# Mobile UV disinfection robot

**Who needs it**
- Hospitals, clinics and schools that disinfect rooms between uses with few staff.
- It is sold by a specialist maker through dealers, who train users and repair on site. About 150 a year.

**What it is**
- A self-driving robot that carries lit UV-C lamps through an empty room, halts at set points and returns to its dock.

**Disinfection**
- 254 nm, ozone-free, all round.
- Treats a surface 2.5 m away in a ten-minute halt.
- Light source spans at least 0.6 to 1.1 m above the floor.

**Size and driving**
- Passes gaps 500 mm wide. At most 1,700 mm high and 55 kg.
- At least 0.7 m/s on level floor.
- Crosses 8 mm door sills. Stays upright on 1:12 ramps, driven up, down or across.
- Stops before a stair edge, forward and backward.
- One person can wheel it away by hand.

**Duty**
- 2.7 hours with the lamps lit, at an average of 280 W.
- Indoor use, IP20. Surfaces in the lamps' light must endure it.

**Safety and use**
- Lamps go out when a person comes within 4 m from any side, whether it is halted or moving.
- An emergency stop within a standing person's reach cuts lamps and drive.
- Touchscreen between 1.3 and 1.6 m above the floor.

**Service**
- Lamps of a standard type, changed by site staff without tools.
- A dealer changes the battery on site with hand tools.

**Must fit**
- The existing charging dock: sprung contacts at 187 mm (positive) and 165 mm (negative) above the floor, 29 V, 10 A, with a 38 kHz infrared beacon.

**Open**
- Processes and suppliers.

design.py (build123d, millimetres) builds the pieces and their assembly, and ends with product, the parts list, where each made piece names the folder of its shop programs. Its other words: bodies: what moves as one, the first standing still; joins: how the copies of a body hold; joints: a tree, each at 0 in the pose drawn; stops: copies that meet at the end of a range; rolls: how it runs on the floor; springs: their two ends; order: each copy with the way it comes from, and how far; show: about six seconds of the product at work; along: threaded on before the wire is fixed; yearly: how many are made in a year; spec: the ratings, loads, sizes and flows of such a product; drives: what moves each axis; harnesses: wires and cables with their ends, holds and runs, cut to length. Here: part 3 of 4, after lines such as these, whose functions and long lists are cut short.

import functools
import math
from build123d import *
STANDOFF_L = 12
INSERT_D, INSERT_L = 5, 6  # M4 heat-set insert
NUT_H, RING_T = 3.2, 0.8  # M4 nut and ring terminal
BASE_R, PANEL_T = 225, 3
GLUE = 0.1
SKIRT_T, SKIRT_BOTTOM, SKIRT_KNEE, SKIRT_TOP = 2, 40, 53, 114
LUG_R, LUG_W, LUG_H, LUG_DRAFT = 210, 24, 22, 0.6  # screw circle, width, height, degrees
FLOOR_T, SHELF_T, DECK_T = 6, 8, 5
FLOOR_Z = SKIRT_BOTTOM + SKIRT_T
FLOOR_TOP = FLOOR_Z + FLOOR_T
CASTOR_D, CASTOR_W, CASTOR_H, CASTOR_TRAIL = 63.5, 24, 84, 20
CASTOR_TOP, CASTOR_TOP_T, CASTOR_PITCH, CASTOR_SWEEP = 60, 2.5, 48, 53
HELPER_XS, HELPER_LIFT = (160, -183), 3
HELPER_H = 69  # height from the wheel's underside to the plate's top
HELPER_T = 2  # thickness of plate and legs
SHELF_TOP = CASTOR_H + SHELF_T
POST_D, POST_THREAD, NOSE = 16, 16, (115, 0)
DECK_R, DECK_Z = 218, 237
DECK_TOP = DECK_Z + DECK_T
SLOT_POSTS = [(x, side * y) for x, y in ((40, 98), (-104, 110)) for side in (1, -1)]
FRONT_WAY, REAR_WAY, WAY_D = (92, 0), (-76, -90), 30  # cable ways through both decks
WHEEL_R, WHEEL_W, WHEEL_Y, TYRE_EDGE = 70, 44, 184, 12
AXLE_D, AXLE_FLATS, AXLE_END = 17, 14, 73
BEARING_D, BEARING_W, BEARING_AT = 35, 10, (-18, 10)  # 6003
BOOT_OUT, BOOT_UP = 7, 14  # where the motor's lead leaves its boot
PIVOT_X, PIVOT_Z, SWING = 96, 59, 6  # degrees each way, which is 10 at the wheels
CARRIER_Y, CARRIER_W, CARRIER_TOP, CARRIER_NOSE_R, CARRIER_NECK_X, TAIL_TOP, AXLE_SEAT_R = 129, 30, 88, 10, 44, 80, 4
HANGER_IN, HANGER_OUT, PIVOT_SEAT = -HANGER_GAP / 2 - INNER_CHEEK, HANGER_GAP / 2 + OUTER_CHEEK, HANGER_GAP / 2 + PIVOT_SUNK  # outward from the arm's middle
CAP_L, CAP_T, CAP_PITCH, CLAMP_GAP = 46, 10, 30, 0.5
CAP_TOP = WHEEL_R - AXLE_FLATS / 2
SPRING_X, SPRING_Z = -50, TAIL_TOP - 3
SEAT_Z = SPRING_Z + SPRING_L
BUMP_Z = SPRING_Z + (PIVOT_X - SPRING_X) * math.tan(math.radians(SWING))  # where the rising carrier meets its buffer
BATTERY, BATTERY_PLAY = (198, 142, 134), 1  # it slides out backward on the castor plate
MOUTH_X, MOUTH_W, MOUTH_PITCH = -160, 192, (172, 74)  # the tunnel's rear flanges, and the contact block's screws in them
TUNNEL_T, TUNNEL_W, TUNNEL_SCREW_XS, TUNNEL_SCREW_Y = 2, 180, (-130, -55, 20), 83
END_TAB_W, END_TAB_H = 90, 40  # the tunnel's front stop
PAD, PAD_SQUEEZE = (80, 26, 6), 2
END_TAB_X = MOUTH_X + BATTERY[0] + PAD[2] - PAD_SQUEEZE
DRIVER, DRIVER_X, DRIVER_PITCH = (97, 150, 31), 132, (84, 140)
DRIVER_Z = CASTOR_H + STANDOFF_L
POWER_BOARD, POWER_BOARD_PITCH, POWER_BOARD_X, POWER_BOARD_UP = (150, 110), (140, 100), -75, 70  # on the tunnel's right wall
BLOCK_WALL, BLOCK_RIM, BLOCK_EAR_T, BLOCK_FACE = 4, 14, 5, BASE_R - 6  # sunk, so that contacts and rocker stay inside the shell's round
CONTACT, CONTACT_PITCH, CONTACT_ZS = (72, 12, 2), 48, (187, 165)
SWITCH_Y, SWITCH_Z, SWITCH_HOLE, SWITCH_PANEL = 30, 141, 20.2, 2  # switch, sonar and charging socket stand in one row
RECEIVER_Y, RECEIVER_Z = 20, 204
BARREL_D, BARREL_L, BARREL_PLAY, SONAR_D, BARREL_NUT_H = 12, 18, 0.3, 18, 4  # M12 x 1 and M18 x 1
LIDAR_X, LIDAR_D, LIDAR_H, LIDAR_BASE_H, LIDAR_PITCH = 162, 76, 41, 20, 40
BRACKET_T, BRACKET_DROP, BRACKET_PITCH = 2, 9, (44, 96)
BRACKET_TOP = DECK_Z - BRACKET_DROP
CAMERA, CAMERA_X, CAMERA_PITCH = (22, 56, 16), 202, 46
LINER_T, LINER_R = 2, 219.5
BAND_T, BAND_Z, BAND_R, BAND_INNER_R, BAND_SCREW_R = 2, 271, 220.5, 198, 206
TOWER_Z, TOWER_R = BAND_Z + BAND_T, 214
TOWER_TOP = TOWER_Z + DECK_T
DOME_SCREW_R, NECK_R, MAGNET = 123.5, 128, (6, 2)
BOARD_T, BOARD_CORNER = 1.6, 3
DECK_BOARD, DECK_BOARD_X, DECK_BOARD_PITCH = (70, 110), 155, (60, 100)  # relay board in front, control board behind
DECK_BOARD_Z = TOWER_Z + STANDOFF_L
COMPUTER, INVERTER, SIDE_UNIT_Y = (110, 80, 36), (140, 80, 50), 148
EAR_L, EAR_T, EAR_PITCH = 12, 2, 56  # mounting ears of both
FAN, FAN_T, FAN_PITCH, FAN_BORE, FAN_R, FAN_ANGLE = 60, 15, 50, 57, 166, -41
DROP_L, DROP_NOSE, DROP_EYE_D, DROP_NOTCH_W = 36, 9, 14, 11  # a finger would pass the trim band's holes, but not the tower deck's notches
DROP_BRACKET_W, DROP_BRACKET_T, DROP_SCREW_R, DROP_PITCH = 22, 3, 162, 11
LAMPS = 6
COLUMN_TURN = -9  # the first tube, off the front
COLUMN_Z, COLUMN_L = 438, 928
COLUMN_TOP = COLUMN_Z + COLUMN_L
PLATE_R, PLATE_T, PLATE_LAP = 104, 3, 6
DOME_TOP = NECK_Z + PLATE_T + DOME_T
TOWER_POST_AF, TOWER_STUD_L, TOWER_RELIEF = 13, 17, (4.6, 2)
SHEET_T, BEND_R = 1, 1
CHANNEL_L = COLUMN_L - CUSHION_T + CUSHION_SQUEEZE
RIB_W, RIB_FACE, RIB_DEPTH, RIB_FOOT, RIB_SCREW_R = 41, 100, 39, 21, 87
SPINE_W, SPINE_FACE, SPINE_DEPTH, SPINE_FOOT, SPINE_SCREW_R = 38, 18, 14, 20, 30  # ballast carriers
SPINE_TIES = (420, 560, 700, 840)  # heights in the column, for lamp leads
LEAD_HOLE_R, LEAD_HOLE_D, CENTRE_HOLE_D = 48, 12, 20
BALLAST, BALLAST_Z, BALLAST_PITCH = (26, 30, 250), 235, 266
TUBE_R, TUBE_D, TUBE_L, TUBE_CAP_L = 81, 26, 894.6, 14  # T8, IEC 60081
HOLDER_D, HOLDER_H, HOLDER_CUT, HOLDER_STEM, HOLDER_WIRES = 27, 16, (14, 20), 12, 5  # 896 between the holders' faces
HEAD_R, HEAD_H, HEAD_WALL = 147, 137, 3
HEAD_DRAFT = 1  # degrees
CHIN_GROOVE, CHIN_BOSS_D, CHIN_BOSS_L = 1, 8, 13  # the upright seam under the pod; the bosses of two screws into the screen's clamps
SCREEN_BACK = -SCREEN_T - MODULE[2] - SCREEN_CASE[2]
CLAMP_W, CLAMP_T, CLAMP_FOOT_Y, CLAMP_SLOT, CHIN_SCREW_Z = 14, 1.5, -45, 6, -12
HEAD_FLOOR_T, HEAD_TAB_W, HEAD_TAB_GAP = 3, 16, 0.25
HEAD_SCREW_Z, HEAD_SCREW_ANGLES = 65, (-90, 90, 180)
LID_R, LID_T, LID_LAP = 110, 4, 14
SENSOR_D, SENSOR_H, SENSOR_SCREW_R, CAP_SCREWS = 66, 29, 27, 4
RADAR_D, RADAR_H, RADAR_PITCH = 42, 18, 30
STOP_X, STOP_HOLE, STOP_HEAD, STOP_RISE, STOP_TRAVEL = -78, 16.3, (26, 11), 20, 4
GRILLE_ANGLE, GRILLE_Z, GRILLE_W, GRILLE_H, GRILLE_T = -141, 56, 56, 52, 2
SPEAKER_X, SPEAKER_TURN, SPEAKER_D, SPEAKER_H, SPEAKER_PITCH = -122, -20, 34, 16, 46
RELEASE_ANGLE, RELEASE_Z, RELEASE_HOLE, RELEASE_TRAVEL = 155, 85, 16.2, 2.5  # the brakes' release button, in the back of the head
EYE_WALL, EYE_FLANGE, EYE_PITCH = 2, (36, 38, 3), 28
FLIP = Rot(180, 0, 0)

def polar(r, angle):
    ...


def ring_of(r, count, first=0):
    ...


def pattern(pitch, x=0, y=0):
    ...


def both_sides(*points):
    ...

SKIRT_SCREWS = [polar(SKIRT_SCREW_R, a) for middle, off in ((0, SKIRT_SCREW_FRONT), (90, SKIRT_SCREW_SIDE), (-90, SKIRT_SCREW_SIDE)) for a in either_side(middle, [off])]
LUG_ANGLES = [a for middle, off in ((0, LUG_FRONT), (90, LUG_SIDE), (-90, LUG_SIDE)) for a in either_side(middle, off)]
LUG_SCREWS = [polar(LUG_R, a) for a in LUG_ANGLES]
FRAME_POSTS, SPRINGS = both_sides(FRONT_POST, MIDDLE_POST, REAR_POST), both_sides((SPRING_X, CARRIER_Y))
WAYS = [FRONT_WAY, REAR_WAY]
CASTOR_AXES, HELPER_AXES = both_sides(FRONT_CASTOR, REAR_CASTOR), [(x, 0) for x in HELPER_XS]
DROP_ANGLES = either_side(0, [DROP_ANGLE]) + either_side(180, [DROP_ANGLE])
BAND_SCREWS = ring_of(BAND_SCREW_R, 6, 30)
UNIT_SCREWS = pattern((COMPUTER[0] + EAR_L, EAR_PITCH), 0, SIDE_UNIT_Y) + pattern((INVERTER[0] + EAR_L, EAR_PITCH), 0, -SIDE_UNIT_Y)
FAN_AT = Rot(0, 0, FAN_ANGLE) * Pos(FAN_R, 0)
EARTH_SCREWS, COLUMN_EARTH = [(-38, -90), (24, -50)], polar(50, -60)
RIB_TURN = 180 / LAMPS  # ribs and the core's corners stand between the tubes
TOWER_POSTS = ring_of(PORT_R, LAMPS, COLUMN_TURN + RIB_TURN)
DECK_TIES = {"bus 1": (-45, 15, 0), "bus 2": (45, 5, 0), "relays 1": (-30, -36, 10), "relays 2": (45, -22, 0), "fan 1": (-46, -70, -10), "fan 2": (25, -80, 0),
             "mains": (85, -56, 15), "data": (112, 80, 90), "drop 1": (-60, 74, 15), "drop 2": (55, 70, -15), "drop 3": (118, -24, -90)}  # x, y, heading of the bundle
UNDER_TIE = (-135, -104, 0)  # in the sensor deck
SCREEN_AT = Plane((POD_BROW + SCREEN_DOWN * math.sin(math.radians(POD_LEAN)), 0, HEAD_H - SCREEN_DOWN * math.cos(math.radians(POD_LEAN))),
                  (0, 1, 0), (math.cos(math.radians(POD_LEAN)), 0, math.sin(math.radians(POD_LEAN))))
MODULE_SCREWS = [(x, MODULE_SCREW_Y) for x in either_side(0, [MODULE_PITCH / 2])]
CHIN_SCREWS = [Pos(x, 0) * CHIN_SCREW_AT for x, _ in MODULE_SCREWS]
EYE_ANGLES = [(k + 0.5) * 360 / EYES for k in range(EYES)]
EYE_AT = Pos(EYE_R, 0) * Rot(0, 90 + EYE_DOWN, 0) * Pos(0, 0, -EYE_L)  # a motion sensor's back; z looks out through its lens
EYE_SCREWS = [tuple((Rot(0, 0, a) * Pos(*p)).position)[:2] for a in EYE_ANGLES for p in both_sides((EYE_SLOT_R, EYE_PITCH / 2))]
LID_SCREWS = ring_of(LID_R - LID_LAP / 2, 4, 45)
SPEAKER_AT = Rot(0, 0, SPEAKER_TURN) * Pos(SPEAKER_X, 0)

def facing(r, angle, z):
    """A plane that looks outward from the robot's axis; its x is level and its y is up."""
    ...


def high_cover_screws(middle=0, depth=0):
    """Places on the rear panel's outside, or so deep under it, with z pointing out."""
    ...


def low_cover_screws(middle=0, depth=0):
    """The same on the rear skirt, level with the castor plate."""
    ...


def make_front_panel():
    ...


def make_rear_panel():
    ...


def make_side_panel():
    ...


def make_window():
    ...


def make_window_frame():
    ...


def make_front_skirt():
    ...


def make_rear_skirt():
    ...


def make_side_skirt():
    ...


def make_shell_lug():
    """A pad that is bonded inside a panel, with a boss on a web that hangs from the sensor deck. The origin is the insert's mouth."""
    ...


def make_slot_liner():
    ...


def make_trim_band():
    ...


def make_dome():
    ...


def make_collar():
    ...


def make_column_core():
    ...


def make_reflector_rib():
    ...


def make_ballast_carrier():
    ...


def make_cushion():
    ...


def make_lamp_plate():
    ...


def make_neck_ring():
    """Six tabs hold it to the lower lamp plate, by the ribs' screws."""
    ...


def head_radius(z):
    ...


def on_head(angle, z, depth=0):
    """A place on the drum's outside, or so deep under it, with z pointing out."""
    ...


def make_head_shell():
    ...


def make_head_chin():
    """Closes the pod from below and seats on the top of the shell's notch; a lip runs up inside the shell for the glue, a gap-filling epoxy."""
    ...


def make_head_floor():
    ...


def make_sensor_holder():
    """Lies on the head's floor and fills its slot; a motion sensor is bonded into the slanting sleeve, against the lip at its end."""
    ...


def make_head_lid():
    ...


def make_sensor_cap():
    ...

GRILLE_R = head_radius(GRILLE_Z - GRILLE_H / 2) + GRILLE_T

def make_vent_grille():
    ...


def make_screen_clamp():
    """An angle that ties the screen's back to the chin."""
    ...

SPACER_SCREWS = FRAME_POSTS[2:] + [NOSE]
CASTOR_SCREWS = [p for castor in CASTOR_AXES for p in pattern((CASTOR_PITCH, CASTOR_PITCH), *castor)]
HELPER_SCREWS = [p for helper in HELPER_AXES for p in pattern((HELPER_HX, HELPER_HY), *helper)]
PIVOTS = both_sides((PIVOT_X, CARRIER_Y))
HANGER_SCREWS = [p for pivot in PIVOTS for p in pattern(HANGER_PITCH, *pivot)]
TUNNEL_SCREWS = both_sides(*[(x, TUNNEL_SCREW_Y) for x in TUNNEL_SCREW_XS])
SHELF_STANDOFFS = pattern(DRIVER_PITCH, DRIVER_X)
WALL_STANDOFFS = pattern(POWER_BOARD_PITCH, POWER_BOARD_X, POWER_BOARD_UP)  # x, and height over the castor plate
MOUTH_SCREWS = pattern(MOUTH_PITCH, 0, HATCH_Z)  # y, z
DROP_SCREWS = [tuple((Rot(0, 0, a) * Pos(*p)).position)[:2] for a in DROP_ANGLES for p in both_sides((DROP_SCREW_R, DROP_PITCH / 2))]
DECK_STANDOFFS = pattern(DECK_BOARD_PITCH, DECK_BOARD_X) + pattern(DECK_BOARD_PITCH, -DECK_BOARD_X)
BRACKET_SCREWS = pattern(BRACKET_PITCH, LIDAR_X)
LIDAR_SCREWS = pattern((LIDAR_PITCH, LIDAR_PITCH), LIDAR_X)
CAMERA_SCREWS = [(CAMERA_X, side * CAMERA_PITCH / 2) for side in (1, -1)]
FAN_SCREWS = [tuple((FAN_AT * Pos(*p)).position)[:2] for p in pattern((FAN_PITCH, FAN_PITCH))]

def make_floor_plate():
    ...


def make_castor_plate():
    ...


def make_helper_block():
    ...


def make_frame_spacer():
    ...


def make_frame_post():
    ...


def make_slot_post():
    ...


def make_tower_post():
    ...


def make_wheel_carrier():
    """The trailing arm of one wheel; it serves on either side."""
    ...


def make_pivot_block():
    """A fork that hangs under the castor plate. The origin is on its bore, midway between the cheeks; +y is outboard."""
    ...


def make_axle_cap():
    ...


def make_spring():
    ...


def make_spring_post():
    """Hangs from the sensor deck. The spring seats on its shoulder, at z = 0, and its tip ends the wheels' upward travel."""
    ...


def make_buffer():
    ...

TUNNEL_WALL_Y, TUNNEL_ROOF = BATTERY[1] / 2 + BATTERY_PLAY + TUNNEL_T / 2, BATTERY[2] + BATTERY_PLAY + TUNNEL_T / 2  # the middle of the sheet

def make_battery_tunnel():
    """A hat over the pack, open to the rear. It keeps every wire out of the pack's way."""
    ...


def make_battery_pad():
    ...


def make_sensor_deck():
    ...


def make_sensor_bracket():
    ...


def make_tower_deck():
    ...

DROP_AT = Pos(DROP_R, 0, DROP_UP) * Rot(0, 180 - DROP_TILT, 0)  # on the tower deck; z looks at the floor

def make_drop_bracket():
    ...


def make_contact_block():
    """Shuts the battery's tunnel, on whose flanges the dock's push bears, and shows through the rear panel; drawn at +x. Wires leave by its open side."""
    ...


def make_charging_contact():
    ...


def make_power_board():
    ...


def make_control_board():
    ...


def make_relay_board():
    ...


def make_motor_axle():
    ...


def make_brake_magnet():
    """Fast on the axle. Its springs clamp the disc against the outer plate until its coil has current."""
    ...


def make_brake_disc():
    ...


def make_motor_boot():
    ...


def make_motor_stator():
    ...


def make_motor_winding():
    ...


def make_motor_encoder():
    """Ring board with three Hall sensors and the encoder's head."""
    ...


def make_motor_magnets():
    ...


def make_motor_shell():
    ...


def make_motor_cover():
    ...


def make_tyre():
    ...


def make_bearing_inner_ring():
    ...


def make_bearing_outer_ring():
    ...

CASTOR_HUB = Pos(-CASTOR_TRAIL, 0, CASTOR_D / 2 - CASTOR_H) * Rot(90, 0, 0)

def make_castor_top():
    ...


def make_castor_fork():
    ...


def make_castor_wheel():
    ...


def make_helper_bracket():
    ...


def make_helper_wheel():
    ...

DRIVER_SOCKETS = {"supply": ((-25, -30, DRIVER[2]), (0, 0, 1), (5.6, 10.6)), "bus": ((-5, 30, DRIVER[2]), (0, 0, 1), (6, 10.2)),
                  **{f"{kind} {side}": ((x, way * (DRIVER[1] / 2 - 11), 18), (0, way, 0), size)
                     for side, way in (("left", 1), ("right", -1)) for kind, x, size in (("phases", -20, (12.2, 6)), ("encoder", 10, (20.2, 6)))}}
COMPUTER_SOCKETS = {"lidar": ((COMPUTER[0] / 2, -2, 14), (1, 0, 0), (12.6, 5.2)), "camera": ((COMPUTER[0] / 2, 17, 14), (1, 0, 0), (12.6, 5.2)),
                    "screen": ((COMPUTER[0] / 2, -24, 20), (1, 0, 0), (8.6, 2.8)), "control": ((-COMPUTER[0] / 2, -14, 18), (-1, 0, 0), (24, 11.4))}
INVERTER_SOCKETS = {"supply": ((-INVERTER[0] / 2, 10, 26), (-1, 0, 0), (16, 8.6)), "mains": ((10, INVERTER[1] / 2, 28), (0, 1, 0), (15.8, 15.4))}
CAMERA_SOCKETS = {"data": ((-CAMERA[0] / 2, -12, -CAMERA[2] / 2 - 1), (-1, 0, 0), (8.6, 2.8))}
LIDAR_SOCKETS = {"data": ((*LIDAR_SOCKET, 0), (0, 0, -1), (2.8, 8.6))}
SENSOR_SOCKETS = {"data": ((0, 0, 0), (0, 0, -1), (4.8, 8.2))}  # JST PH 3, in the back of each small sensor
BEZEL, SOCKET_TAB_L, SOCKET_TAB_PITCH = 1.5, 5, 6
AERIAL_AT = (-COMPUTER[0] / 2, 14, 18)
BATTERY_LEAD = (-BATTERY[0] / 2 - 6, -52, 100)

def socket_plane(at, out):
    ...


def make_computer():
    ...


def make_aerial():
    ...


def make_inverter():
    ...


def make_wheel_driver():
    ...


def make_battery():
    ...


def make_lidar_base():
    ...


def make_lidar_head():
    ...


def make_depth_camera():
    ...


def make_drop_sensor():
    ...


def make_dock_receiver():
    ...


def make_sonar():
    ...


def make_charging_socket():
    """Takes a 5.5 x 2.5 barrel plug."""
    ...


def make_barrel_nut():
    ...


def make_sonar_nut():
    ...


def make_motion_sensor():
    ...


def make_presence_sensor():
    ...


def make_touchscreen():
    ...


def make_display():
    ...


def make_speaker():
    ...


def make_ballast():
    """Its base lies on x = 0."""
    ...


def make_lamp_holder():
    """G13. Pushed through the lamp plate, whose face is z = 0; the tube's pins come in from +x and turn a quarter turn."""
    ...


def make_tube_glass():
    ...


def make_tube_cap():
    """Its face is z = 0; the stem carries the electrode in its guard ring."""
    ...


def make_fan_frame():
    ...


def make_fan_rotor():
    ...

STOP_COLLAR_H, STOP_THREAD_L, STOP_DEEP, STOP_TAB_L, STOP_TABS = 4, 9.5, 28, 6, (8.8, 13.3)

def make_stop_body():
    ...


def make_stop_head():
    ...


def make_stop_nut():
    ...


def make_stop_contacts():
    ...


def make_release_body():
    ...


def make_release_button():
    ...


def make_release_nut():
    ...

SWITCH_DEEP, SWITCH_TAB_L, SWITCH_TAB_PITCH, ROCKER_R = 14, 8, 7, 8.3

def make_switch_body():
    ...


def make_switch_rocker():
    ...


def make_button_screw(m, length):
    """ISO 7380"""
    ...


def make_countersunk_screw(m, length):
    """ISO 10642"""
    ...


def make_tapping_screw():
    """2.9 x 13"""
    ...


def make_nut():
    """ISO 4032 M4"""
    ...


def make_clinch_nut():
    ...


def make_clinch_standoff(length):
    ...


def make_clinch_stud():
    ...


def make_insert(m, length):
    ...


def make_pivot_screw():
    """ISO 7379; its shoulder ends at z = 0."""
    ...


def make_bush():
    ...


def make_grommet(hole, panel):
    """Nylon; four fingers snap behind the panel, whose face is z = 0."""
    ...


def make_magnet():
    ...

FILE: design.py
# ---------------------------------------------------------------- places

def at(points, z, turn=Location()):
    return [Pos(x, y, z) * turn for x, y in points]


def within(frames, places):
    return [frame * place for frame in frames for place in places]


def copies(piece, places):
    return [place * piece for place in places]


HALF_TURN = [Location(), Rot(0, 0, 180)]  # front and rear, or left and right
SIDES = [Rot(0, 0, 90), Rot(0, 0, -90)]
CASTORS, HELPERS = at(CASTOR_AXES, CASTOR_H), at(HELPER_AXES, HELPER_H + HELPER_LIFT)
CARRIERS = at(both_sides((0, CARRIER_Y)), 0)
HANGERS = [place * turn for place, turn in zip(at(PIVOTS, PIVOT_Z), HALF_TURN)]
SIDEWAYS = [Rot(-90, 0, 0), Rot(90, 0, 0)]  # z to the left, and to the right
MOTORS = within(HALF_TURN, [Pos(0, WHEEL_Y, WHEEL_R) * Rot(90, 0, 0)])
BEARINGS = within(MOTORS, [Pos(0, 0, z) for z in BEARING_AT])
LUGS = [Rot(0, 0, a) * Pos(LUG_R, 0, DECK_Z) for a in LUG_ANGLES]
CONTACTS = [facing(BLOCK_FACE, 180, z).location for z in CONTACT_ZS]
CONTACT_STUDS = within(CONTACTS, at([(CONTACT_PITCH / 2, 0), (-CONTACT_PITCH / 2, 0)], CONTACT[2], FLIP))
BLOCK_AT = facing(BLOCK_FACE, 180, 0).location
SWITCH_AT = BLOCK_AT * Pos(SWITCH_Y, SWITCH_Z)
SONAR_AT, SOCKET_AT, *RECEIVERS = within([BLOCK_AT], at([(0, SWITCH_Z), (-SWITCH_Y, SWITCH_Z), (-RECEIVER_Y, RECEIVER_Z), (RECEIVER_Y, RECEIVER_Z)], -BARREL_L))
BEHIND_BLOCK = Pos(0, 0, BARREL_L - BLOCK_WALL - BARREL_NUT_H)  # the nut on each of these
MOUTH = within([Plane.YZ.offset(MOUTH_X).location], at(MOUTH_SCREWS, 0))
BATTERY_AT = Pos(MOUTH_X + BATTERY[0] / 2, 0, SHELF_TOP)
WALL_AT = Pos(0, 0, SHELF_TOP) * Plane.XZ.offset(TUNNEL_WALL_Y - TUNNEL_T / 2).location
DRIVER_AT, POWER_BOARD_AT = Pos(DRIVER_X, 0, DRIVER_Z), WALL_AT * Pos(POWER_BOARD_X, POWER_BOARD_UP, STANDOFF_L)
LIDAR_AT, CAMERA_AT = Pos(LIDAR_X, 0, BRACKET_TOP), Pos(CAMERA_X, 0, BRACKET_TOP - BRACKET_T)
DROP_BRACKETS = [Rot(0, 0, a) * Pos(0, 0, TOWER_TOP) for a in DROP_ANGLES]
DROPS = within(DROP_BRACKETS, [DROP_AT * Pos(0, 0, DROP_NOSE - DROP_L)])
RELAY_BOARD_AT, CONTROL_BOARD_AT = Pos(DECK_BOARD_X, 0, DECK_BOARD_Z), Pos(-DECK_BOARD_X, 0, DECK_BOARD_Z)
COMPUTER_AT, INVERTER_AT = Pos(0, SIDE_UNIT_Y, TOWER_TOP), Pos(0, -SIDE_UNIT_Y, TOWER_TOP)
COLUMN = Rot(0, 0, COLUMN_TURN) * Pos(0, 0, COLUMN_Z)
EARTH_STUD = COLUMN * Pos(*COLUMN_EARTH) * FLIP
TUBES = [COLUMN * Rot(0, 0, k * 360 / LAMPS) * Pos(TUBE_R, 0) for k in range(LAMPS)]
CORE_CORNERS = [COLUMN * Rot(0, 0, RIB_TURN + k * 360 / LAMPS) for k in range(LAMPS)]
SPINES = CORE_CORNERS[::2]
BALLAST_EARS = within(SPINES, [Pos(SPINE_FACE, 0, BALLAST_Z + side * BALLAST_PITCH / 2) * Rot(0, 90, 0) for side in (-1, 1)])
HEAD = Pos(0, 0, COLUMN_TOP)
LID_AT = HEAD * Pos(0, 0, HEAD_H)
RADAR_AT, STOP_AT = LID_AT * Pos(0, 0, LID_T), LID_AT * Pos(STOP_X, 0, LID_T)
SENSOR_HOLDERS = [HEAD * Rot(0, 0, a) for a in EYE_ANGLES]
MOTION_SENSORS = within(SENSOR_HOLDERS, [EYE_AT])
RELEASE_AT = HEAD * on_head(RELEASE_ANGLE, RELEASE_Z)
GRILLE_AT = HEAD * Rot(0, 0, GRILLE_ANGLE) * Pos(head_radius(GRILLE_Z), 0, GRILLE_Z) * Rot(0, -HEAD_DRAFT, 0) * Pos(GRILLE_T - GRILLE_R, 0)
SCREEN = HEAD * SCREEN_AT.location
SPEAKER = HEAD * SPEAKER_AT * Pos(0, 0, PLATE_T + HEAD_FLOOR_T)


def both_ends(frames, r, inward, top_inward=None):
    """Places at the column's foot and then at its top, so far in from the lamp plates, with z pointing into the column."""
    top = COLUMN_L - (inward if top_inward is None else top_inward)
    return within(frames, [Pos(r, 0, inward)]) + within(frames, [Pos(r, 0, top) * FLIP])


HOLDERS = both_ends(TUBES, 0, 0)
UPPER_FOOT = COLUMN_L - CHANNEL_L + SHEET_T

if __name__ == "__main__":
    m3x6, m3x8, m4x8, m4x10, m6x16, m6x20 = (make_button_screw(*size) for size in ((3, 6), (3, 8), (4, 8), (4, 10), (6, 16), (6, 20)))
    clinch_nut, standoff, m4_insert, barrel_nut = make_clinch_nut(), make_clinch_standoff(STANDOFF_L), make_insert(4, INSERT_L), make_barrel_nut()
    assembly = Compound(children=[
        Pos(0, 0, FLOOR_Z) * make_floor_plate(),  # Floor plate-1
        *copies(make_frame_spacer(), at(SPACER_SCREWS, FLOOR_TOP)),  # Frame spacer
        Pos(0, 0, CASTOR_H) * make_castor_plate(),  # Castor plate-1
        *copies(standoff, at(SHELF_STANDOFFS, CASTOR_H)),  # Shelf standoff
        *copies(make_castor_top(), CASTORS),  # Castor top
        *copies(make_castor_fork(), CASTORS),  # Castor fork
        *copies(make_castor_wheel(), within(CASTORS, [CASTOR_HUB])),  # Castor wheel
        *copies(make_button_screw(6, 10), at(CASTOR_SCREWS, CASTOR_H - CASTOR_TOP_T, FLIP)),  # Castor screw
        *copies(make_helper_block(), HELPERS),  # Helper block
        *copies(make_helper_bracket(), HELPERS),  # Helper bracket
        *copies(make_helper_wheel(), HELPERS),  # Helper wheel
        *copies(m6x20, at(HELPER_SCREWS, HELPER_H + HELPER_LIFT - HELPER_T, FLIP)),  # Helper screw
        *copies(make_frame_post(), at(FRAME_POSTS, SHELF_TOP)),  # Frame post
        *copies(m6x20, at(FRAME_POSTS[:2], CASTOR_H, FLIP)),  # Post screw
        *copies(make_button_screw(6, 60), at(FRAME_POSTS[2:], FLOOR_Z, FLIP)),  # Frame screw
        Pos(*NOSE, FLOOR_Z) * FLIP * make_button_screw(6, 50),  # Nose screw-1
        *copies(make_pivot_block(), HANGERS),  # Pivot block
        *copies(make_countersunk_screw(6, 20), at(HANGER_SCREWS, SHELF_TOP)),  # Hanger screw
        *copies(make_bush(), within(within(at(PIVOTS, PIVOT_Z), SIDEWAYS), [Pos(0, 0, CARRIER_W / 2)])),  # Bush
        *copies(make_pivot_screw(), within(HANGERS, [Pos(0, PIVOT_SEAT) * SIDEWAYS[1]])),  # Pivot screw
        *copies(make_wheel_carrier(), CARRIERS),  # Wheel carrier
        *copies(make_axle_cap(), within(CARRIERS, [Pos(0, 0, CAP_TOP - CAP_T)])),  # Axle cap
        *copies(make_button_screw(6, 25), within(CARRIERS, at(ring_of(CAP_PITCH / 2, 2), CAP_TOP - CAP_T, FLIP))),  # Axle screw
        *copies(make_spring(), at(SPRINGS, SPRING_Z)),  # Spring
        *copies(make_spring_post(), at(SPRINGS, SEAT_Z)),  # Spring post
        *copies(make_buffer(), at(SPRINGS, FLOOR_TOP) + at(SPRINGS, BUMP_Z)),  # Buffer
        *copies(make_motor_axle(), MOTORS),  # Motor axle
        *copies(make_motor_boot(), MOTORS),  # Motor boot
        *copies(make_motor_stator(), MOTORS),  # Motor stator
        *copies(make_motor_winding(), MOTORS),  # Motor winding
        *copies(make_motor_encoder(), MOTORS),  # Motor encoder
        *copies(make_motor_magnets(), MOTORS),  # Motor magnets
        *copies(make_motor_shell(), MOTORS),  # Motor shell
        *copies(make_motor_cover(), MOTORS),  # Motor cover
        *copies(make_brake_magnet(), MOTORS),  # Brake magnet
        *copies(make_brake_disc(), MOTORS),  # Brake disc
        *copies(make_tyre(), MOTORS),  # Tyre
        *copies(make_bearing_inner_ring(), BEARINGS),  # Bearing inner ring
        *copies(make_bearing_outer_ring(), BEARINGS),  # Bearing outer ring
        Pos(0, 0, SHELF_TOP) * make_battery_tunnel(),  # Battery tunnel-1
        *copies(m4x8, at(TUNNEL_SCREWS, SHELF_TOP + TUNNEL_T)),  # Tunnel screw
        *copies(clinch_nut, within(MOUTH, [Pos(0, 0, TUNNEL_T)])),  # Tunnel nut
        *copies(standoff, within([WALL_AT], at(WALL_STANDOFFS, 0))),  # Wall standoff
        facing(END_TAB_X - PAD[2], 0, SHELF_TOP + TUNNEL_ROOF - END_TAB_H + PAD[1] / 2 + 2).location * make_battery_pad(),  # Battery pad-1
        BATTERY_AT * make_battery(),  # Battery-1
        DRIVER_AT * make_wheel_driver(),  # Wheel driver-1
        *copies(m3x6, at(SHELF_STANDOFFS, DRIVER_Z + EAR_T)),  # Driver screw
        POWER_BOARD_AT * make_power_board(),  # Power board-1
        *copies(m3x6, within([POWER_BOARD_AT], at(pattern(POWER_BOARD_PITCH), BOARD_T)) + at(DECK_STANDOFFS, DECK_BOARD_Z + BOARD_T)),  # Board screw
        HALF_TURN[1] * make_contact_block(),  # Contact block-1
        *copies(m4x10, within(MOUTH, [Pos(0, 0, -BLOCK_EAR_T) * FLIP])),  # Block screw
        *copies(m4_insert, high_cover_screws(180, PANEL_T + GLUE)),  # Block insert
        SONAR_AT * make_sonar(),  # Sonar-1
        SONAR_AT * BEHIND_BLOCK * make_sonar_nut(),  # Sonar nut-1
        SOCKET_AT * make_charging_socket(),  # Charging socket-1
        *copies(make_dock_receiver(), RECEIVERS),  # Dock receiver
        *copies(barrel_nut, within([SOCKET_AT, *RECEIVERS], [BEHIND_BLOCK])),  # Block nut
        *copies(make_charging_contact(), CONTACTS),  # Charging contact
        *copies(make_clinch_stud(), CONTACT_STUDS),  # Contact stud
        *copies(make_nut(), within(CONTACT_STUDS, [Pos(0, 0, CONTACT[2] + BLOCK_WALL)]) + within(CONTACT_STUDS[1::2], [Pos(0, 0, CONTACT[2] + BLOCK_WALL + NUT_H + RING_T)])),  # Contact nut
        SWITCH_AT * make_switch_body(),  # Switch body-1
        SWITCH_AT * make_switch_rocker(),  # Switch rocker-1
        Pos(0, 0, DECK_Z) * make_sensor_deck(),  # Sensor deck-1
        *copies(make_countersunk_screw(6, 16), at(FRAME_POSTS + SPRINGS, DECK_TOP)),  # Deck screw
        *copies(make_grommet(WAY_D, DECK_T), at(WAYS, DECK_TOP) + at(WAYS, TOWER_TOP)),  # Deck grommet
        *copies(make_slot_post(), at(SLOT_POSTS, DECK_TOP)),  # Slot post
        *copies(m6x16, at(SLOT_POSTS, DECK_Z, FLIP) + at(SLOT_POSTS, TOWER_TOP)),  # Slot screw
        Pos(0, 0, BRACKET_TOP - BRACKET_T) * make_sensor_bracket(),  # Sensor bracket-1
        *copies(make_clinch_standoff(DECK_T + BRACKET_DROP), at(BRACKET_SCREWS, DECK_TOP, FLIP)),  # Bracket standoff
        *copies(m3x6, at(BRACKET_SCREWS, BRACKET_TOP - BRACKET_T, FLIP)),  # Bracket screw
        LIDAR_AT * make_lidar_base(),  # Lidar base-1
        LIDAR_AT * make_lidar_head(),  # Lidar head-1
        *copies(m3x6, at(LIDAR_SCREWS, BRACKET_TOP - BRACKET_T, FLIP)),  # Lidar screw
        CAMERA_AT * make_depth_camera(),  # Depth camera-1
        *copies(m3x6, at(CAMERA_SCREWS, BRACKET_TOP)),  # Camera screw
        make_front_panel(),  # Front panel-1
        HALF_TURN[1] * make_rear_panel(),  # Rear panel-1
        *copies(make_side_panel(), SIDES),  # Side panel
        make_window(),  # Window-1
        make_window_frame(),  # Window frame-1
        make_front_skirt(),  # Front skirt-1
        HALF_TURN[1] * make_rear_skirt(),  # Rear skirt-1
        *copies(make_side_skirt(), SIDES),  # Side skirt
        *copies(m4x8, at(SKIRT_SCREWS, SKIRT_BOTTOM, FLIP)),  # Skirt screw
        *copies(m4x10, high_cover_screws(180) + low_cover_screws(180)),  # Cover screw
        *copies(make_shell_lug(), LUGS),  # Shell lug
        *copies(m4_insert, LUGS),  # Lug insert
        Pos(0, 0, DECK_TOP) * make_slot_liner(),  # Slot liner-1
        *copies(make_button_screw(4, 12), at(LUG_SCREWS, DECK_TOP + LINER_T)),  # Lug screw
        Pos(0, 0, BAND_Z) * make_trim_band(),  # Trim band-1
        *copies(m4x8, at(BAND_SCREWS, BAND_Z, FLIP)),  # Band screw
        Pos(0, 0, TOWER_Z) * make_tower_deck(),  # Tower deck-1
        *copies(standoff, at(DECK_STANDOFFS, TOWER_Z)),  # Deck standoff
        *copies(make_drop_bracket(), DROP_BRACKETS),  # Drop bracket
        *copies(m3x8, at(DROP_SCREWS, TOWER_Z, FLIP)),  # Drop screw
        *copies(make_drop_sensor(), DROPS),  # Drop sensor
        *copies(barrel_nut, within(DROP_BRACKETS, [DROP_AT * turn * Pos(0, 0, DROP_BRACKET_T / 2) for turn in (FLIP, Location())])),  # Drop nut
        RELAY_BOARD_AT * make_relay_board(),  # Relay board-1
        CONTROL_BOARD_AT * make_control_board(),  # Control board-1
        COMPUTER_AT * make_computer(),  # Computer-1
        COMPUTER_AT * Pos(AERIAL_AT) * make_aerial(),  # Aerial-1
        INVERTER_AT * make_inverter(),  # Inverter-1
        *copies(m4x8, at(UNIT_SCREWS, TOWER_TOP + EAR_T)),  # Unit screw
        *copies(make_button_screw(4, 6), at(EARTH_SCREWS, TOWER_TOP + RING_T)),  # Earth screw
        EARTH_STUD * make_clinch_stud(),  # Earth stud-1
        *copies(make_nut(), within([EARTH_STUD], [Pos(0, 0, PLATE_T + z) for z in (0, NUT_H + RING_T)])),  # Earth nut
        Pos(0, 0, TOWER_TOP) * FAN_AT * make_fan_frame(),  # Fan frame-1
        Pos(0, 0, TOWER_TOP) * FAN_AT * make_fan_rotor(),  # Fan rotor-1
        *copies(make_button_screw(4, 20), at(FAN_SCREWS, TOWER_TOP + FAN_T)),  # Fan screw
        *copies(make_tower_post(), at(TOWER_POSTS, TOWER_TOP)),  # Tower post
        *copies(m6x16, at(TOWER_POSTS, TOWER_Z, FLIP)),  # Tower screw
        COLUMN * Pos(0, 0, -2 * PLATE_T) * make_neck_ring(),  # Neck ring-1
        Rot(0, 0, COLUMN_TURN) * make_dome(),  # Dome-1
        *copies(make_countersunk_screw(3, 6), at(ring_of(DOME_SCREW_R, LAMPS, COLUMN_TURN), DOME_TOP)),  # Dome screw
        *copies(make_magnet(), at(ring_of(DOME_SCREW_R, LAMPS, COLUMN_TURN + RIB_TURN), DOME_TOP - MAGNET[1])),  # Magnet
        Pos(0, 0, DOME_TOP) * make_collar(),  # Collar-1
        *copies(make_lamp_plate(), [COLUMN * Pos(0, 0, z) for z in (-PLATE_T, COLUMN_L)]),  # Lamp plate
        *copies(make_grommet(LEAD_HOLE_D, PLATE_T), both_ends(SPINES, LEAD_HOLE_R, 0)),  # Lead grommet
        *copies(make_grommet(CENTRE_HOLE_D, PLATE_T), both_ends([COLUMN], 0, 0)),  # Centre grommet
        COLUMN * make_column_core(),  # Column core-1
        *copies(m6x16, at(TOWER_POSTS[::2], COLUMN_TOP + PLATE_T) + at(TOWER_POSTS[1::2], COLUMN_TOP + PLATE_T + HEAD_FLOOR_T)),  # Core screw
        *copies(make_ballast_carrier(), within(SPINES, [Pos(SPINE_FACE, 0)])),  # Ballast carrier
        *copies(clinch_nut, both_ends(SPINES, SPINE_SCREW_R, SHEET_T, UPPER_FOOT)),  # Carrier nut
        *copies(m4x10, within(both_ends(SPINES, SPINE_SCREW_R, -PLATE_T), [FLIP])),  # Carrier screw
        *copies(make_ballast(), within(SPINES, [Pos(SPINE_FACE + SHEET_T, 0, BALLAST_Z)])),  # Ballast
        *copies(clinch_nut, within(BALLAST_EARS, [FLIP])),  # Ballast nut
        *copies(make_button_screw(4, 5), within(BALLAST_EARS, [Pos(0, 0, 2 * SHEET_T)])),  # Ballast screw
        *copies(make_reflector_rib(), within(CORE_CORNERS, [Pos(RIB_FACE, 0) * HALF_TURN[1]])),  # Reflector rib
        *copies(clinch_nut, both_ends(CORE_CORNERS, RIB_SCREW_R, SHEET_T, UPPER_FOOT)),  # Rib nut
        *copies(m4x10, within(both_ends(CORE_CORNERS, RIB_SCREW_R, -2 * PLATE_T, -PLATE_T), [FLIP])),  # Rib screw
        *copies(make_cushion(), within(SPINES, [Pos(SPINE_SCREW_R, 0, CHANNEL_L)]) + within(CORE_CORNERS, [Pos(RIB_SCREW_R, 0, CHANNEL_L)])),  # Cushion
        *copies(make_lamp_holder(), HOLDERS),  # Lamp holder
        *copies(make_tube_glass(), within(TUBES, [Pos(0, 0, COLUMN_L / 2)])),  # Tube glass
        *copies(make_tube_cap(), both_ends(TUBES, 0, (COLUMN_L - TUBE_L) / 2)),  # Tube cap
        HEAD * make_head_floor(),  # Head floor-1
        *copies(make_sensor_holder(), SENSOR_HOLDERS),  # Sensor holder
        *copies(make_motion_sensor(), MOTION_SENSORS),  # Motion sensor
        *copies(m3x6, within([HEAD], at(EYE_SCREWS, PLATE_T + HEAD_FLOOR_T + EYE_FLANGE[2]))),  # Holder screw
        SPEAKER * make_speaker(),  # Speaker-1
        *copies(m3x8, within([SPEAKER], at(ring_of(SPEAKER_PITCH / 2, 2, 90), 4))),  # Speaker screw
        HEAD * make_head_shell(),  # Head shell-1
        HEAD * make_head_chin(),  # Head chin-1
        GRILLE_AT * make_vent_grille(),  # Vent grille-1
        RELEASE_AT * make_release_body(),  # Release body-1
        RELEASE_AT * make_release_button(),  # Release button-1
        RELEASE_AT * make_release_nut(),  # Release nut-1
        *copies(clinch_nut, [HEAD * on_head(a, HEAD_SCREW_Z, HEAD_WALL + HEAD_TAB_GAP + HEAD_FLOOR_T) * FLIP for a in HEAD_SCREW_ANGLES]),  # Head nut
        *copies(m4x10, [HEAD * on_head(a, HEAD_SCREW_Z) for a in HEAD_SCREW_ANGLES]),  # Head screw
        SCREEN * make_touchscreen(),  # Touchscreen-1
        SCREEN * make_display(),  # Display-1
        *copies(make_screen_clamp(), [SCREEN * Pos(x, 0) for x, _ in MODULE_SCREWS]),  # Screen clamp
        *copies(m3x6, within([SCREEN], at(MODULE_SCREWS, SCREEN_BACK - CLAMP_T, FLIP))),  # Screen screw
        *copies(make_button_screw(3, 16), within(within([SCREEN], CHIN_SCREWS), [Pos(0, 0, CHIN_BOSS_L)])),  # Chin screw
        *copies(make_insert(3, HEAD_WALL), within([LID_AT], at(LID_SCREWS, 0))),  # Lid insert
        LID_AT * make_head_lid(),  # Head lid-1
        *copies(make_countersunk_screw(3, 8), within([LID_AT], at(LID_SCREWS, LID_T))),  # Lid screw
        RADAR_AT * make_presence_sensor(),  # Presence sensor-1

        *copies(m3x8, within([LID_AT], at(ring_of(RADAR_PITCH / 2, 2, 90), 0, FLIP))),  # Sensor screw
        RADAR_AT * make_sensor_cap(),  # Sensor cap-1
        *copies(make_tapping_screw(), within([LID_AT], at(ring_of(SENSOR_SCREW_R, CAP_SCREWS), 0, FLIP))),  # Cap screw
        STOP_AT * make_stop_body(),  # Stop body-1
        STOP_AT * make_stop_head(),  # Stop head-1
        STOP_AT * make_stop_nut(),  # Stop nut-1
        STOP_AT * make_stop_contacts(),  # Stop contacts-1
    ])


# ---------------------------------------------------------------- wiring
# Rails
#   BAT+    battery, 25.6 V, 30 A fuse at its terminal. The dock charges it with 10 A through the power board's ideal diode, and a hand charger with 3 A
#           through D5, whether the robot is on, off or flat; strips and socket are dead without a charger. The controller's ADC tells cord (1.3 to 1.5 V)
#           from dock (2.6 to 3 V), and the cord holds DRIVE off through the power board's Q4
#   DRIVE   BAT+ through F3 (15 A), soft start Q30, Q31 and K3: wheel driver, 1 A on the level and 12 A at most
#   LAMP    BAT+ through F2 (15 A), soft start Q20, Q21 and K2: inverter, 9 A
#   230 V   inverter, 0.9 A, through F1 (2 A) and K1 to K3 of the relay board: three ballasts, two tubes each; tower deck and column each have an earth wire
#   +24V    BAT+ through F4 (3 A) and the power switch, 1.9 A: computer, control board, relay coils, brakes
#   BRAKE   +24V through K1, 0.6 A; the stop button feeds K1's coil
#   +12V    control board U1, 0.35 A: relay board, fan, drop sensors, radar and motion sensors;  +3V3: U2, 50 mA: controller, bus, sonar, dock receivers
#   5 V     computer's USB ports: lidar, camera, screen and its speaker; wheel driver: Hall sensors and encoders
# Motors, sensors and stop
#   Wheel motors, encoders   wheel driver, 15 A a channel, with ramps and bends of 0.5 m/s2, and bends of 0.1 m/s2 on slopes marked on the map; "Left motor", "Right motor"; commanded over "Driver bus",
#                            RS485, which has a TVS array at each of its sockets on the control board
#   Brakes                   power board J7 and J8; springs set them at a stop, at switch-off and when the pack cuts out; in the motors' leads
#   Release button           control board J4; it pulls K1 in only while it is held, and the controller frees the motors. With a flat pack the hand charger feeds it; "Head"
#   Stop button              each of its two NC contacts cuts both DRIVE and LAMP, one by its relay and the other by its transistor; the controller reads both
#                            contacts and both rails, and tries each relay and transistor alone before it starts; "Head", "Board link"
#   Motion sensors           control board J9, a line each; while the robot stands, a person or a broken wire clears the latch U7, which turns Q20, Q21 off and
#                            then drops K2. The tubes stay out until a new start sets the latch in a clear room; "Motion sensors"
#   Presence radar           control board J4; it clears the same latch. Q16 masks all five while the robot drives, and until they have settled after it halts.
#                            Before each run the controller cuts their supply: every line must open, and the latch must refuse to set; "Head"
#   Computer's watch         control board J2; the guard on the move, and never masked. The computer pulses WATCH once a lidar scan, while lidar, camera and sonar
#                            find nobody, the operator's tablet on the room's door reports it shut over Wi-Fi, and the controller answers. When the pulses end,
#                            U11 clears the latch; "Computer"
#   Drop sensors             control board J8, a line each; "Drop sensors"
#   Sonar, dock receivers    control board J10; the robot backs at 0.2 m/s at most; "Rear sensors"
#   Lidar, camera, screen    computer; "Navigation", "Screen"
#   Fan                      control board Q1; "Fan"

ABOVE, BELOW, FRONT, REAR, LEFT, RIGHT = (0, 0, 1), (0, 0, -1), (1, 0, 0), (-1, 0, 0), (0, 1, 0), (0, -1, 0)
WHEELS, BANKS, RIBS = ((1, "left"), (2, "right")), range(1, LAMPS // 2 + 1), range(1, LAMPS + 1)
CARRIERS_ON, DECK_OPEN, TOWER_OPEN, FRAME_ON, BASE_OPEN, HEAD_OPEN = "Carrier screw-1", "Earth screw-1", "Tower screw-1", "Frame screw-1", "Block screw-1", "Head screw-3"  # steps at which wires are fitted
BRAKE_LEAD_X = 68  # where the left brake's wires cross the castor plate
COLOURS = ("red", "black", "white", "orange", "yellow", "violet", "grey", "brown", "blue", "pink", "green", "white")


def spot(frame, *local):
    return list((frame * Pos(*local)).position)


def heading(frame, local):
    return list(Vector(spot(frame, *local)) - frame.position)


def end(copy, by, frame, local, out, row, **words):
    return {"on": copy, "by": by, "at": spot(frame, *local), "out": heading(frame, out), "row": heading(frame, row), **words}


def plug(copy, by, frame, socket, **words):
    mouth, out, (wide, high) = socket
    plane = socket_plane(mouth, out)
    return end(copy, by, frame, mouth, out, plane.x_dir if wide > high else plane.y_dir, **words)


def header(board, ref, **words):
    return {"board": f"{board} board-1", "ref": ref, **words}


def deck_ties(bundle, lift):
    return {name: {"tie": "Tower deck-1", "at": [x, y, TOWER_TOP + lift], "along": [*polar(1, angle), 0], "after": TOWER_OPEN} for name, (x, y, angle) in DECK_TIES.items() if name.startswith(bundle)}


def spine_ties(k, r, heights):
    return {f"tie {j}": {"tie": f"Ballast carrier-{k}", "at": spot(SPINES[k - 1], r, 0, z), "along": ABOVE} for j, z in enumerate(heights, 1)}


def up_the_spine(heights):
    return ["tie 1", *[step for j, (a, b) in enumerate(zip(heights, heights[1:]), 2) for step in (b - a + 1, f"tie {j}")]]


def wires(a, b, nets, size, amps, first=1):
    """Pin for pin, from the given pin of a to the first pin of b."""
    return [[net, f"{a}.{first + k}", f"{b}.{k + 1}", f"{size} {COLOURS[k]}", amps] for k, net in enumerate(nets.split())]


def supply_pair(a, b, net, size, amps):
    return [["GND", f"{a}.1", f"{b}.1", f"{size} silicone black", amps], [net, f"{a}.2", f"{b}.2", f"{size} silicone red", amps]]


def sensor_wires(sensors, supply, amps):
    """Supply, ground and signal from the control board to each sensor; sensors: the signal's net by end."""
    return [wire for k, (name, net) in enumerate(sensors.items()) for wire in wires("control", name, f"{supply} GND {net}", "AWG26", amps, 3 * k + 1)]


def sensor_plug(copy, frame, **words):
    return plug(copy, "JST PH 3", frame, SENSOR_SOCKETS["data"], keyed="numbered sleeves", **words)


def post_tie(k, z, off, along):
    """A tie on a frame post; off: where the bundle lies from the post's axis."""
    x, y = FRAME_POSTS[k - 1]
    return {"tie": f"Frame post-{k}", "at": [x + off[0], y + off[1], z], "along": along}


def up_the_way(way, dx, dy):
    return [[way[0] + dx, way[1] + dy, z] for z in (DECK_Z - 5, TOWER_TOP + 5)]


def usb(a, b, amps):
    return {"kind": "USB cable", "d": 3.8, "from": a, "to": b, "amps": amps}


def motor_harness(k, side):
    y = 1 if side == "left" else -1
    tapes = {f"tape {j}": {"by": "tape", "on": "Castor plate-1", "at": [BRAKE_LEAD_X, across, SHELF_TOP + 1.5], "along": RIGHT} for j, across in ((1, 60), (2, -55)) if side == "left"}
    return {"name": f"{side.title()} motor", "after": FRAME_ON,
            "ends": {"motor": end(f"Motor boot-{k}", "lead", MOTORS[k - 1], (0, BOOT_UP, AXLE_END + BOOT_OUT), LEFT, FRONT),
                     "phases": plug("Wheel driver-1", "MR30", DRIVER_AT, DRIVER_SOCKETS[f"phases {side}"]),
                     "encoder": plug("Wheel driver-1", "JST XH 7", DRIVER_AT, DRIVER_SOCKETS[f"encoder {side}"]),
                     "brake": header("Power", f"J{6 + k}", keyed="either socket serves")},
            "holds": {"tie": post_tie(k, 160, (-POST_D / 2 - 4, 0), BELOW), "brake tie": post_tie(4, 105 + 18 * k, polar(POST_D / 2 + 1.5, 90 * y), ABOVE), **tapes},
            "runs": [{"via": ["motor", 250, [2, y * 120, 150], [55, y * 140, 208], "tie"], "cover": "braid"},  # the arch gives with the suspension
                     ["tie", 85, [110, y * 108, 120], "phases"], ["tie", 90, [118, y * 106, 132], "encoder"],
                     {"via": ["tie", *([120, [90, 105, 110], "tape 1", 117, "tape 2", 75, [45, -86, 103]] if tapes else [125, [70, -116, 118]]), "brake tie", 75, "brake"], "cover": "twisted"}],
            "wires": wires("motor", "phases", "U V W", "AWG18 silicone", 7) + wires("motor", "encoder", "+5V GND HALL_U HALL_V HALL_W ENC_A ENC_B", "AWG26 flex", 0.05, 4)
            + wires("motor", "brake", "BRAKE GND", "AWG24 flex", 0.3, 11)}


def lamp_harness(k, upper):
    """A ballast's leads to the holders at one end of its two tubes; the lower ones bring its mains leads along."""
    spine, way = SPINES[k - 1], 1 if upper else -1
    plate = COLUMN_L if upper else 0
    holders = {f"holder {j}": (2 * k - 2 + j + LAMPS * upper, side) for j, side in ((1, -1), (2, 1))}
    ties = SPINE_TIES if upper else ()
    harness = {"name": f"{'Upper' if upper else 'Lower'} lamp leads {k}", "after": CARRIERS_ON,
               "ends": {"ballast": end(f"Ballast-{k}", "lead", spine, (SPINE_FACE + 14, 0, BALLAST_Z + way * BALLAST[2] / 2), (0, 0, way), LEFT),
                        **{name: end(f"Lamp holder-{h}", "spring", HOLDERS[h - 1], (0, 0, -HOLDER_STEM), BELOW, LEFT, pitch=HOLDER_WIRES, after="Core screw-1") for name, (h, _) in holders.items()}},
               "holds": {**spine_ties(k, SPINE_FACE + 3, ties), "fork": {"at": spot(spine, LEAD_HOLE_R, 0, plate + way * 12), "along": (0, 0, way)}},
               "runs": [{"via": ["ballast", *([65, *up_the_spine(ties), 105] if upper else [128]), spot(spine, LEAD_HOLE_R, 0, plate - way * 10), "fork"], "cover": "white sleeve"},
                        *[["fork", 65, spot(spine, 58, side * 21, plate + way * 30), name] for name, (_, side) in holders.items()]],
               "wires": [[f"CATHODE{h}_{pin}", f"ballast.{2 * j + pin}", f"{name}.{pin}", "AWG20 PTFE 600 V white", 0.4] for j, (name, (h, _)) in enumerate(holders.items()) for pin in (1, 2)]}
    if not upper:
        harness["ends"]["relay"] = header("Relay", f"J{5 - k}", after=TOWER_OPEN, fitted_in_place=True, keyed="numbered sleeves; any bank may take any socket")
        post, flat, z, down, across = MAINS_WAYS[k - 1]
        x, y = TOWER_POSTS[post - 1]
        harness["holds"]["tie"] = {"tie": f"Tower post-{post}", "at": [x, y + flat * (TOWER_POST_AF / 2 + 1.5), z], "along": BELOW, "after": TOWER_OPEN}
        harness["runs"].append({"via": ["fork", *down, "tie", *across, "relay"], "cover": "twisted"})
        harness["wires"] += [[f"L{4 - k}", "ballast.5", "relay.1", "AWG20 PTFE 600 V brown", 0.3], ["N", "ballast.6", "relay.2", "AWG20 PTFE 600 V blue", 0.3]]
    return harness


MAINS_WAYS = ((1, 1, 370, [65, [50, 30, 398]], [150, [120, 32, 343]]), (1, -1, 358, [130, [15, 18, 392]], [145, [120, 12, 337]]),
              (6, 1, 362, [95, [22, -36, 394]], [160, [115, -21, 339]]))  # each bank's mains leads: the post, its flat and the height where they are tied; the way there, and on
LINK_NETS = ["+24V", "GND", "STOP_A", "STOP_B", "LAMP_COIL", "LAMP_RAMP", "DOCK", "V_LAMP", "V_DRIVE", "BRAKE_COIL", "DRIVE_COIL", "DRIVE_RAMP"]
COMPUTER_NETS = ["+24V", "GND", "WATCH", "GND", "A", "B"]
STOP_PINS = {str(k): spot(STOP_AT, x, y, -STOP_DEEP - STOP_TAB_L / 2) for k, (x, y) in enumerate(pattern(STOP_TABS), 1)}
HARNESSES = [
    {"name": "Battery", "after": BASE_OPEN,
     "ends": {"pack": end("Battery-1", "lead", BATTERY_AT, BATTERY_LEAD, REAR, ABOVE), "board": header("Power", "J1", keyed="the only XT60 with pins")},
     "runs": [["pack", 140, [-186, -80, 190], [-160, -128, 192], "board"]], "wires": supply_pair("pack", "board", "BAT+", "AWG12", 22)},
    {"name": "Charging", "after": "Contact nut-5",
     "ends": {"board": header("Power", "J2", after=BASE_OPEN),
              **{pole: end(f"Contact stud-{k}", "ring M4", CONTACT_STUDS[k - 1], (0, 0, CONTACT[2] + BLOCK_WALL + NUT_H), FRONT, ABOVE) for pole, k in (("plus", 2), ("minus", 4))}},
     "holds": {"fork": {"at": [-194, -62, 172], "along": [-0.3, 1, 0.3]}},
     "runs": [["board", 150, [-160, -122, 140], "fork"], *[["fork", 85, [-198, -24, z], pole] for pole, z in zip(("plus", "minus"), CONTACT_ZS)]],
     "wires": [["GND", "board.1", "minus.1", "AWG16 silicone black", 10], ["CHARGE", "board.2", "plus.1", "AWG16 silicone red", 10]]},
    {"name": "Switch and socket", "after": "Switch body-1",
     "ends": {"board": header("Power", "J5", after=BASE_OPEN), "switch": end("Switch body-1", "spade 4.8", SWITCH_AT, (0, 0, -SWITCH_DEEP - SWITCH_TAB_L / 2), BELOW, LEFT, pitch=SWITCH_TAB_PITCH),
              "socket": end("Charging socket-1", "solder", SOCKET_AT, (0, 0, -SOCKET_TAB_L / 2), BELOW, LEFT, pitch=SOCKET_TAB_PITCH)},
     "holds": {"fork": {"at": [-174, -66, 152], "along": LEFT}},
     "runs": [{"via": ["board", 110, [-160, -120, 160], "fork"], "cover": "twisted"}, ["fork", 50, "switch"], ["fork", 120, [-168, -10, 154], "socket"]],
     "wires": wires("board", "switch", "+24V LOGIC", "AWG20", 1.9) + wires("board", "socket", "CORD GND", "AWG20", 3, 3)},
    {"name": "Rear sensors", "after": FRAME_ON,
     "ends": {"control": header("Control", "J10"), "sonar": sensor_plug("Sonar-1", SONAR_AT), **{side: sensor_plug(f"Dock receiver-{k}", RECEIVERS[k - 1]) for k, side in WHEELS}},
     "holds": {"tie": {"tie": "Sensor deck-1", "at": [*UNDER_TIE[:2], DECK_Z - 2.5], "along": REAR}, "fork": {"at": [-182, -48, 208], "along": LEFT}},
     "runs": [{"via": ["control", 245, [-115, -72, 318], *up_the_way(REAR_WAY, -7, 0)[::-1], "tie", 130, [-178, -108, 212], "fork"], "cover": "ties"},
              ["fork", 105, [-196, -8, 180], "sonar"], ["fork", 85, "left"], ["fork", 40, "right"]],
     "wires": sensor_wires({"sonar": "ECHO", "left": "BEACON1", "right": "BEACON2"}, "+3V3", 0.01)},
    {"name": "Drive supply", "after": FRAME_ON,
     "ends": {"board": header("Power", "J4"), "driver": plug("Wheel driver-1", "XT30", DRIVER_AT, DRIVER_SOCKETS["supply"])},
     "holds": {"tie": post_tie(4, 192, (POST_D / 2 + 3, 0), BELOW)},
     "runs": [["board", 100, [15, -118, 222], "tie", 130, [75, -72, 170], "driver"]], "wires": supply_pair("board", "driver", "DRIVE", "AWG16", 12)},
    *[motor_harness(k, side) for k, side in WHEELS],
    {"name": "Inverter supply", "after": FRAME_ON,
     "ends": {"board": header("Power", "J3"), "inverter": plug("Inverter-1", "XT60", INVERTER_AT, INVERTER_SOCKETS["supply"])},
     "runs": [["board", 210, *up_the_way(REAR_WAY, 2, -7), [-105, -118, 315], "inverter"]],
     "wires": supply_pair("board", "inverter", "LAMP", "AWG14", 9)},
    {"name": "Board link", "after": FRAME_ON,
     "ends": {"power": header("Power", "J6"), "control": header("Control", "J1")},
     "holds": {"tie": post_tie(6, 170, (0, POST_D / 2 + 4), ABOVE)},
     "runs": [{"via": ["power", 50, "tie", 280, *up_the_way(REAR_WAY, 2, 6), [-100, -55, 335], "control"], "cover": "braid"}],
     "wires": wires("power", "control", " ".join(LINK_NETS), "AWG22", 1.3)},
    {"name": "Driver bus", "after": FRAME_ON,
     "ends": {"control": header("Control", "J3"), "driver": plug("Wheel driver-1", "JST XH 3", DRIVER_AT, DRIVER_SOCKETS["bus"])}, "holds": deck_ties("bus", 2.6),
     "runs": [{"via": ["control", 110, [-108, 26, 315], "bus 1", 92, "bus 2", 225, [72, 4, 292], *up_the_way(FRONT_WAY, -7, 4)[::-1], [110, 22, 185], "driver"], "cover": "twisted"}],
     "wires": wires("control", "driver", "GND A B", "AWG26", 0.05)},
    {"name": "Drop sensors", "after": TOWER_OPEN,
     "ends": {"control": header("Control", "J8"), **{f"sensor {k}": sensor_plug(f"Drop sensor-{k}", place) for k, place in enumerate(DROPS, 1)}}, "holds": deck_ties("drop", 2.2),
     "runs": [["control", 120, [-120, 45, 318], "drop 1", 120, [0, 80, 281], "drop 2", 130, [105, 35, 282], "drop 3", 75, "sensor 1"], ["drop 2", 120, [115, 54, 322], "sensor 2"],
              ["control", 55, "sensor 3"], ["control", 145, "sensor 4"]],
     "wires": sensor_wires({f"sensor {k}": f"DROP{k}" for k in range(1, len(DROPS) + 1)}, "+12V", 0.02)},
    {"name": "Navigation", "after": FRAME_ON,
     "ends": {"lidar": plug("Lidar base-1", "USB-C", LIDAR_AT, LIDAR_SOCKETS["data"]), "camera": plug("Depth camera-1", "USB-C", CAMERA_AT, CAMERA_SOCKETS["data"]),
              **{f"{name} port": plug("Computer-1", "USB-A", COMPUTER_AT, COMPUTER_SOCKETS[name], keyed="either port serves") for name in ("lidar", "camera")}},
     "holds": {"fork": {"at": [FRONT_WAY[0] + 4, -3, DECK_Z + 8], "along": ABOVE}, **deck_ties("data", 4.5)},
     "runs": [["lidar", 130, [126, 2, 180], "fork"], ["camera", 100, [125, -11, 212], "fork"], ["fork", 145, [FRONT_WAY[0] + 4, -3, TOWER_TOP + 3], [104, 22, 306], "data"],
              ["data", 95, [106, 135, 288], "lidar port"], ["data", 115, [110, 152, 288], "camera port"]],
     "cables": [usb("lidar", "lidar port", 0.4), usb("camera", "camera port", 0.3)]},
    {"name": "Computer", "after": TOWER_OPEN,
     "ends": {"control": header("Control", "J2"), "computer": plug("Computer-1", "pluggable 3.81 6", COMPUTER_AT, COMPUTER_SOCKETS["control"])},
     "runs": [{"via": ["control", 150, [-135, 72, 318], [-105, 122, 302], "computer"], "cover": "twisted"}], "wires": wires("control", "computer", " ".join(COMPUTER_NETS), "AWG22", 1)},
    {"name": "Relay control", "after": TOWER_OPEN,
     "ends": {"control": header("Control", "J5"), "relay": header("Relay", "J5")}, "holds": deck_ties("relays", 2),
     "runs": [["control", 125, [-105, -38, 316], "relays 1", 78, "relays 2", 105, [108, -25, 314], "relay"]],
     "wires": wires("control", "relay", "+12V GND BANK1 BANK2 BANK3", "AWG24", 0.06)},
    {"name": "Fan", "after": TOWER_OPEN,
     "ends": {"control": header("Control", "J6"), "fan": end("Fan frame-1", "lead", FAN_AT, (-FAN / 2, -12, TOWER_TOP + 4), REAR, LEFT)}, "holds": deck_ties("fan", 1.3),
     "runs": [{"via": ["control", 115, [-110, -52, 312], "fan 1", 75, "fan 2", 78, "fan"], "cover": "twisted"}], "wires": wires("control", "fan", "+12V FAN", "AWG26", 0.13)},
    {"name": "Mains", "after": DECK_OPEN,
     "ends": {"inverter": plug("Inverter-1", "pluggable 5.08 3", INVERTER_AT, INVERTER_SOCKETS["mains"]), "relay": header("Relay", "J1", keyed="red housing"),
              "earth": end("Earth screw-1", "ring M4", Pos(*EARTH_SCREWS[0], TOWER_TOP), (0, 0, 0), FRONT, ABOVE)},
     "holds": deck_ties("mains", 3),
     "runs": [{"via": ["inverter", 105, [30, -70, 298], "mains", 130, [155, -40, 332], "relay"], "cover": "twisted"}, ["inverter", 60, [-4, -84, 295], "earth"]],
     "wires": [["L", "inverter.1", "relay.1", "0.75 mm2 600 V brown", 0.9], ["N", "inverter.2", "relay.2", "0.75 mm2 600 V blue", 0.9], ["PE", "inverter.3", "earth.1", "0.75 mm2 green-yellow"]]},
    {"name": "Column earth", "after": DECK_OPEN,
     "ends": {"deck": end("Earth screw-2", "ring M4", Pos(*EARTH_SCREWS[1], TOWER_TOP), (0, 0, 0), REAR, ABOVE),
              "column": end("Earth stud-1", "ring M4", COLUMN, (*COLUMN_EARTH, -PLATE_T - NUT_H), LEFT, BELOW, after="Earth nut-2")},
     "holds": {"tie": {"tie": "Tower post-5", "at": [TOWER_POSTS[4][0], TOWER_POSTS[4][1] + TOWER_POST_AF / 2 + 1.5, 335], "along": ABOVE, "after": TOWER_OPEN}},
     "runs": [["deck", 85, "tie", 135, [14, -10, 400], "column"]], "wires": [["PE", "deck.1", "column.1", "0.75 mm2 green-yellow"]]},
    *[lamp_harness(k, upper) for upper in (False, True) for k in BANKS],
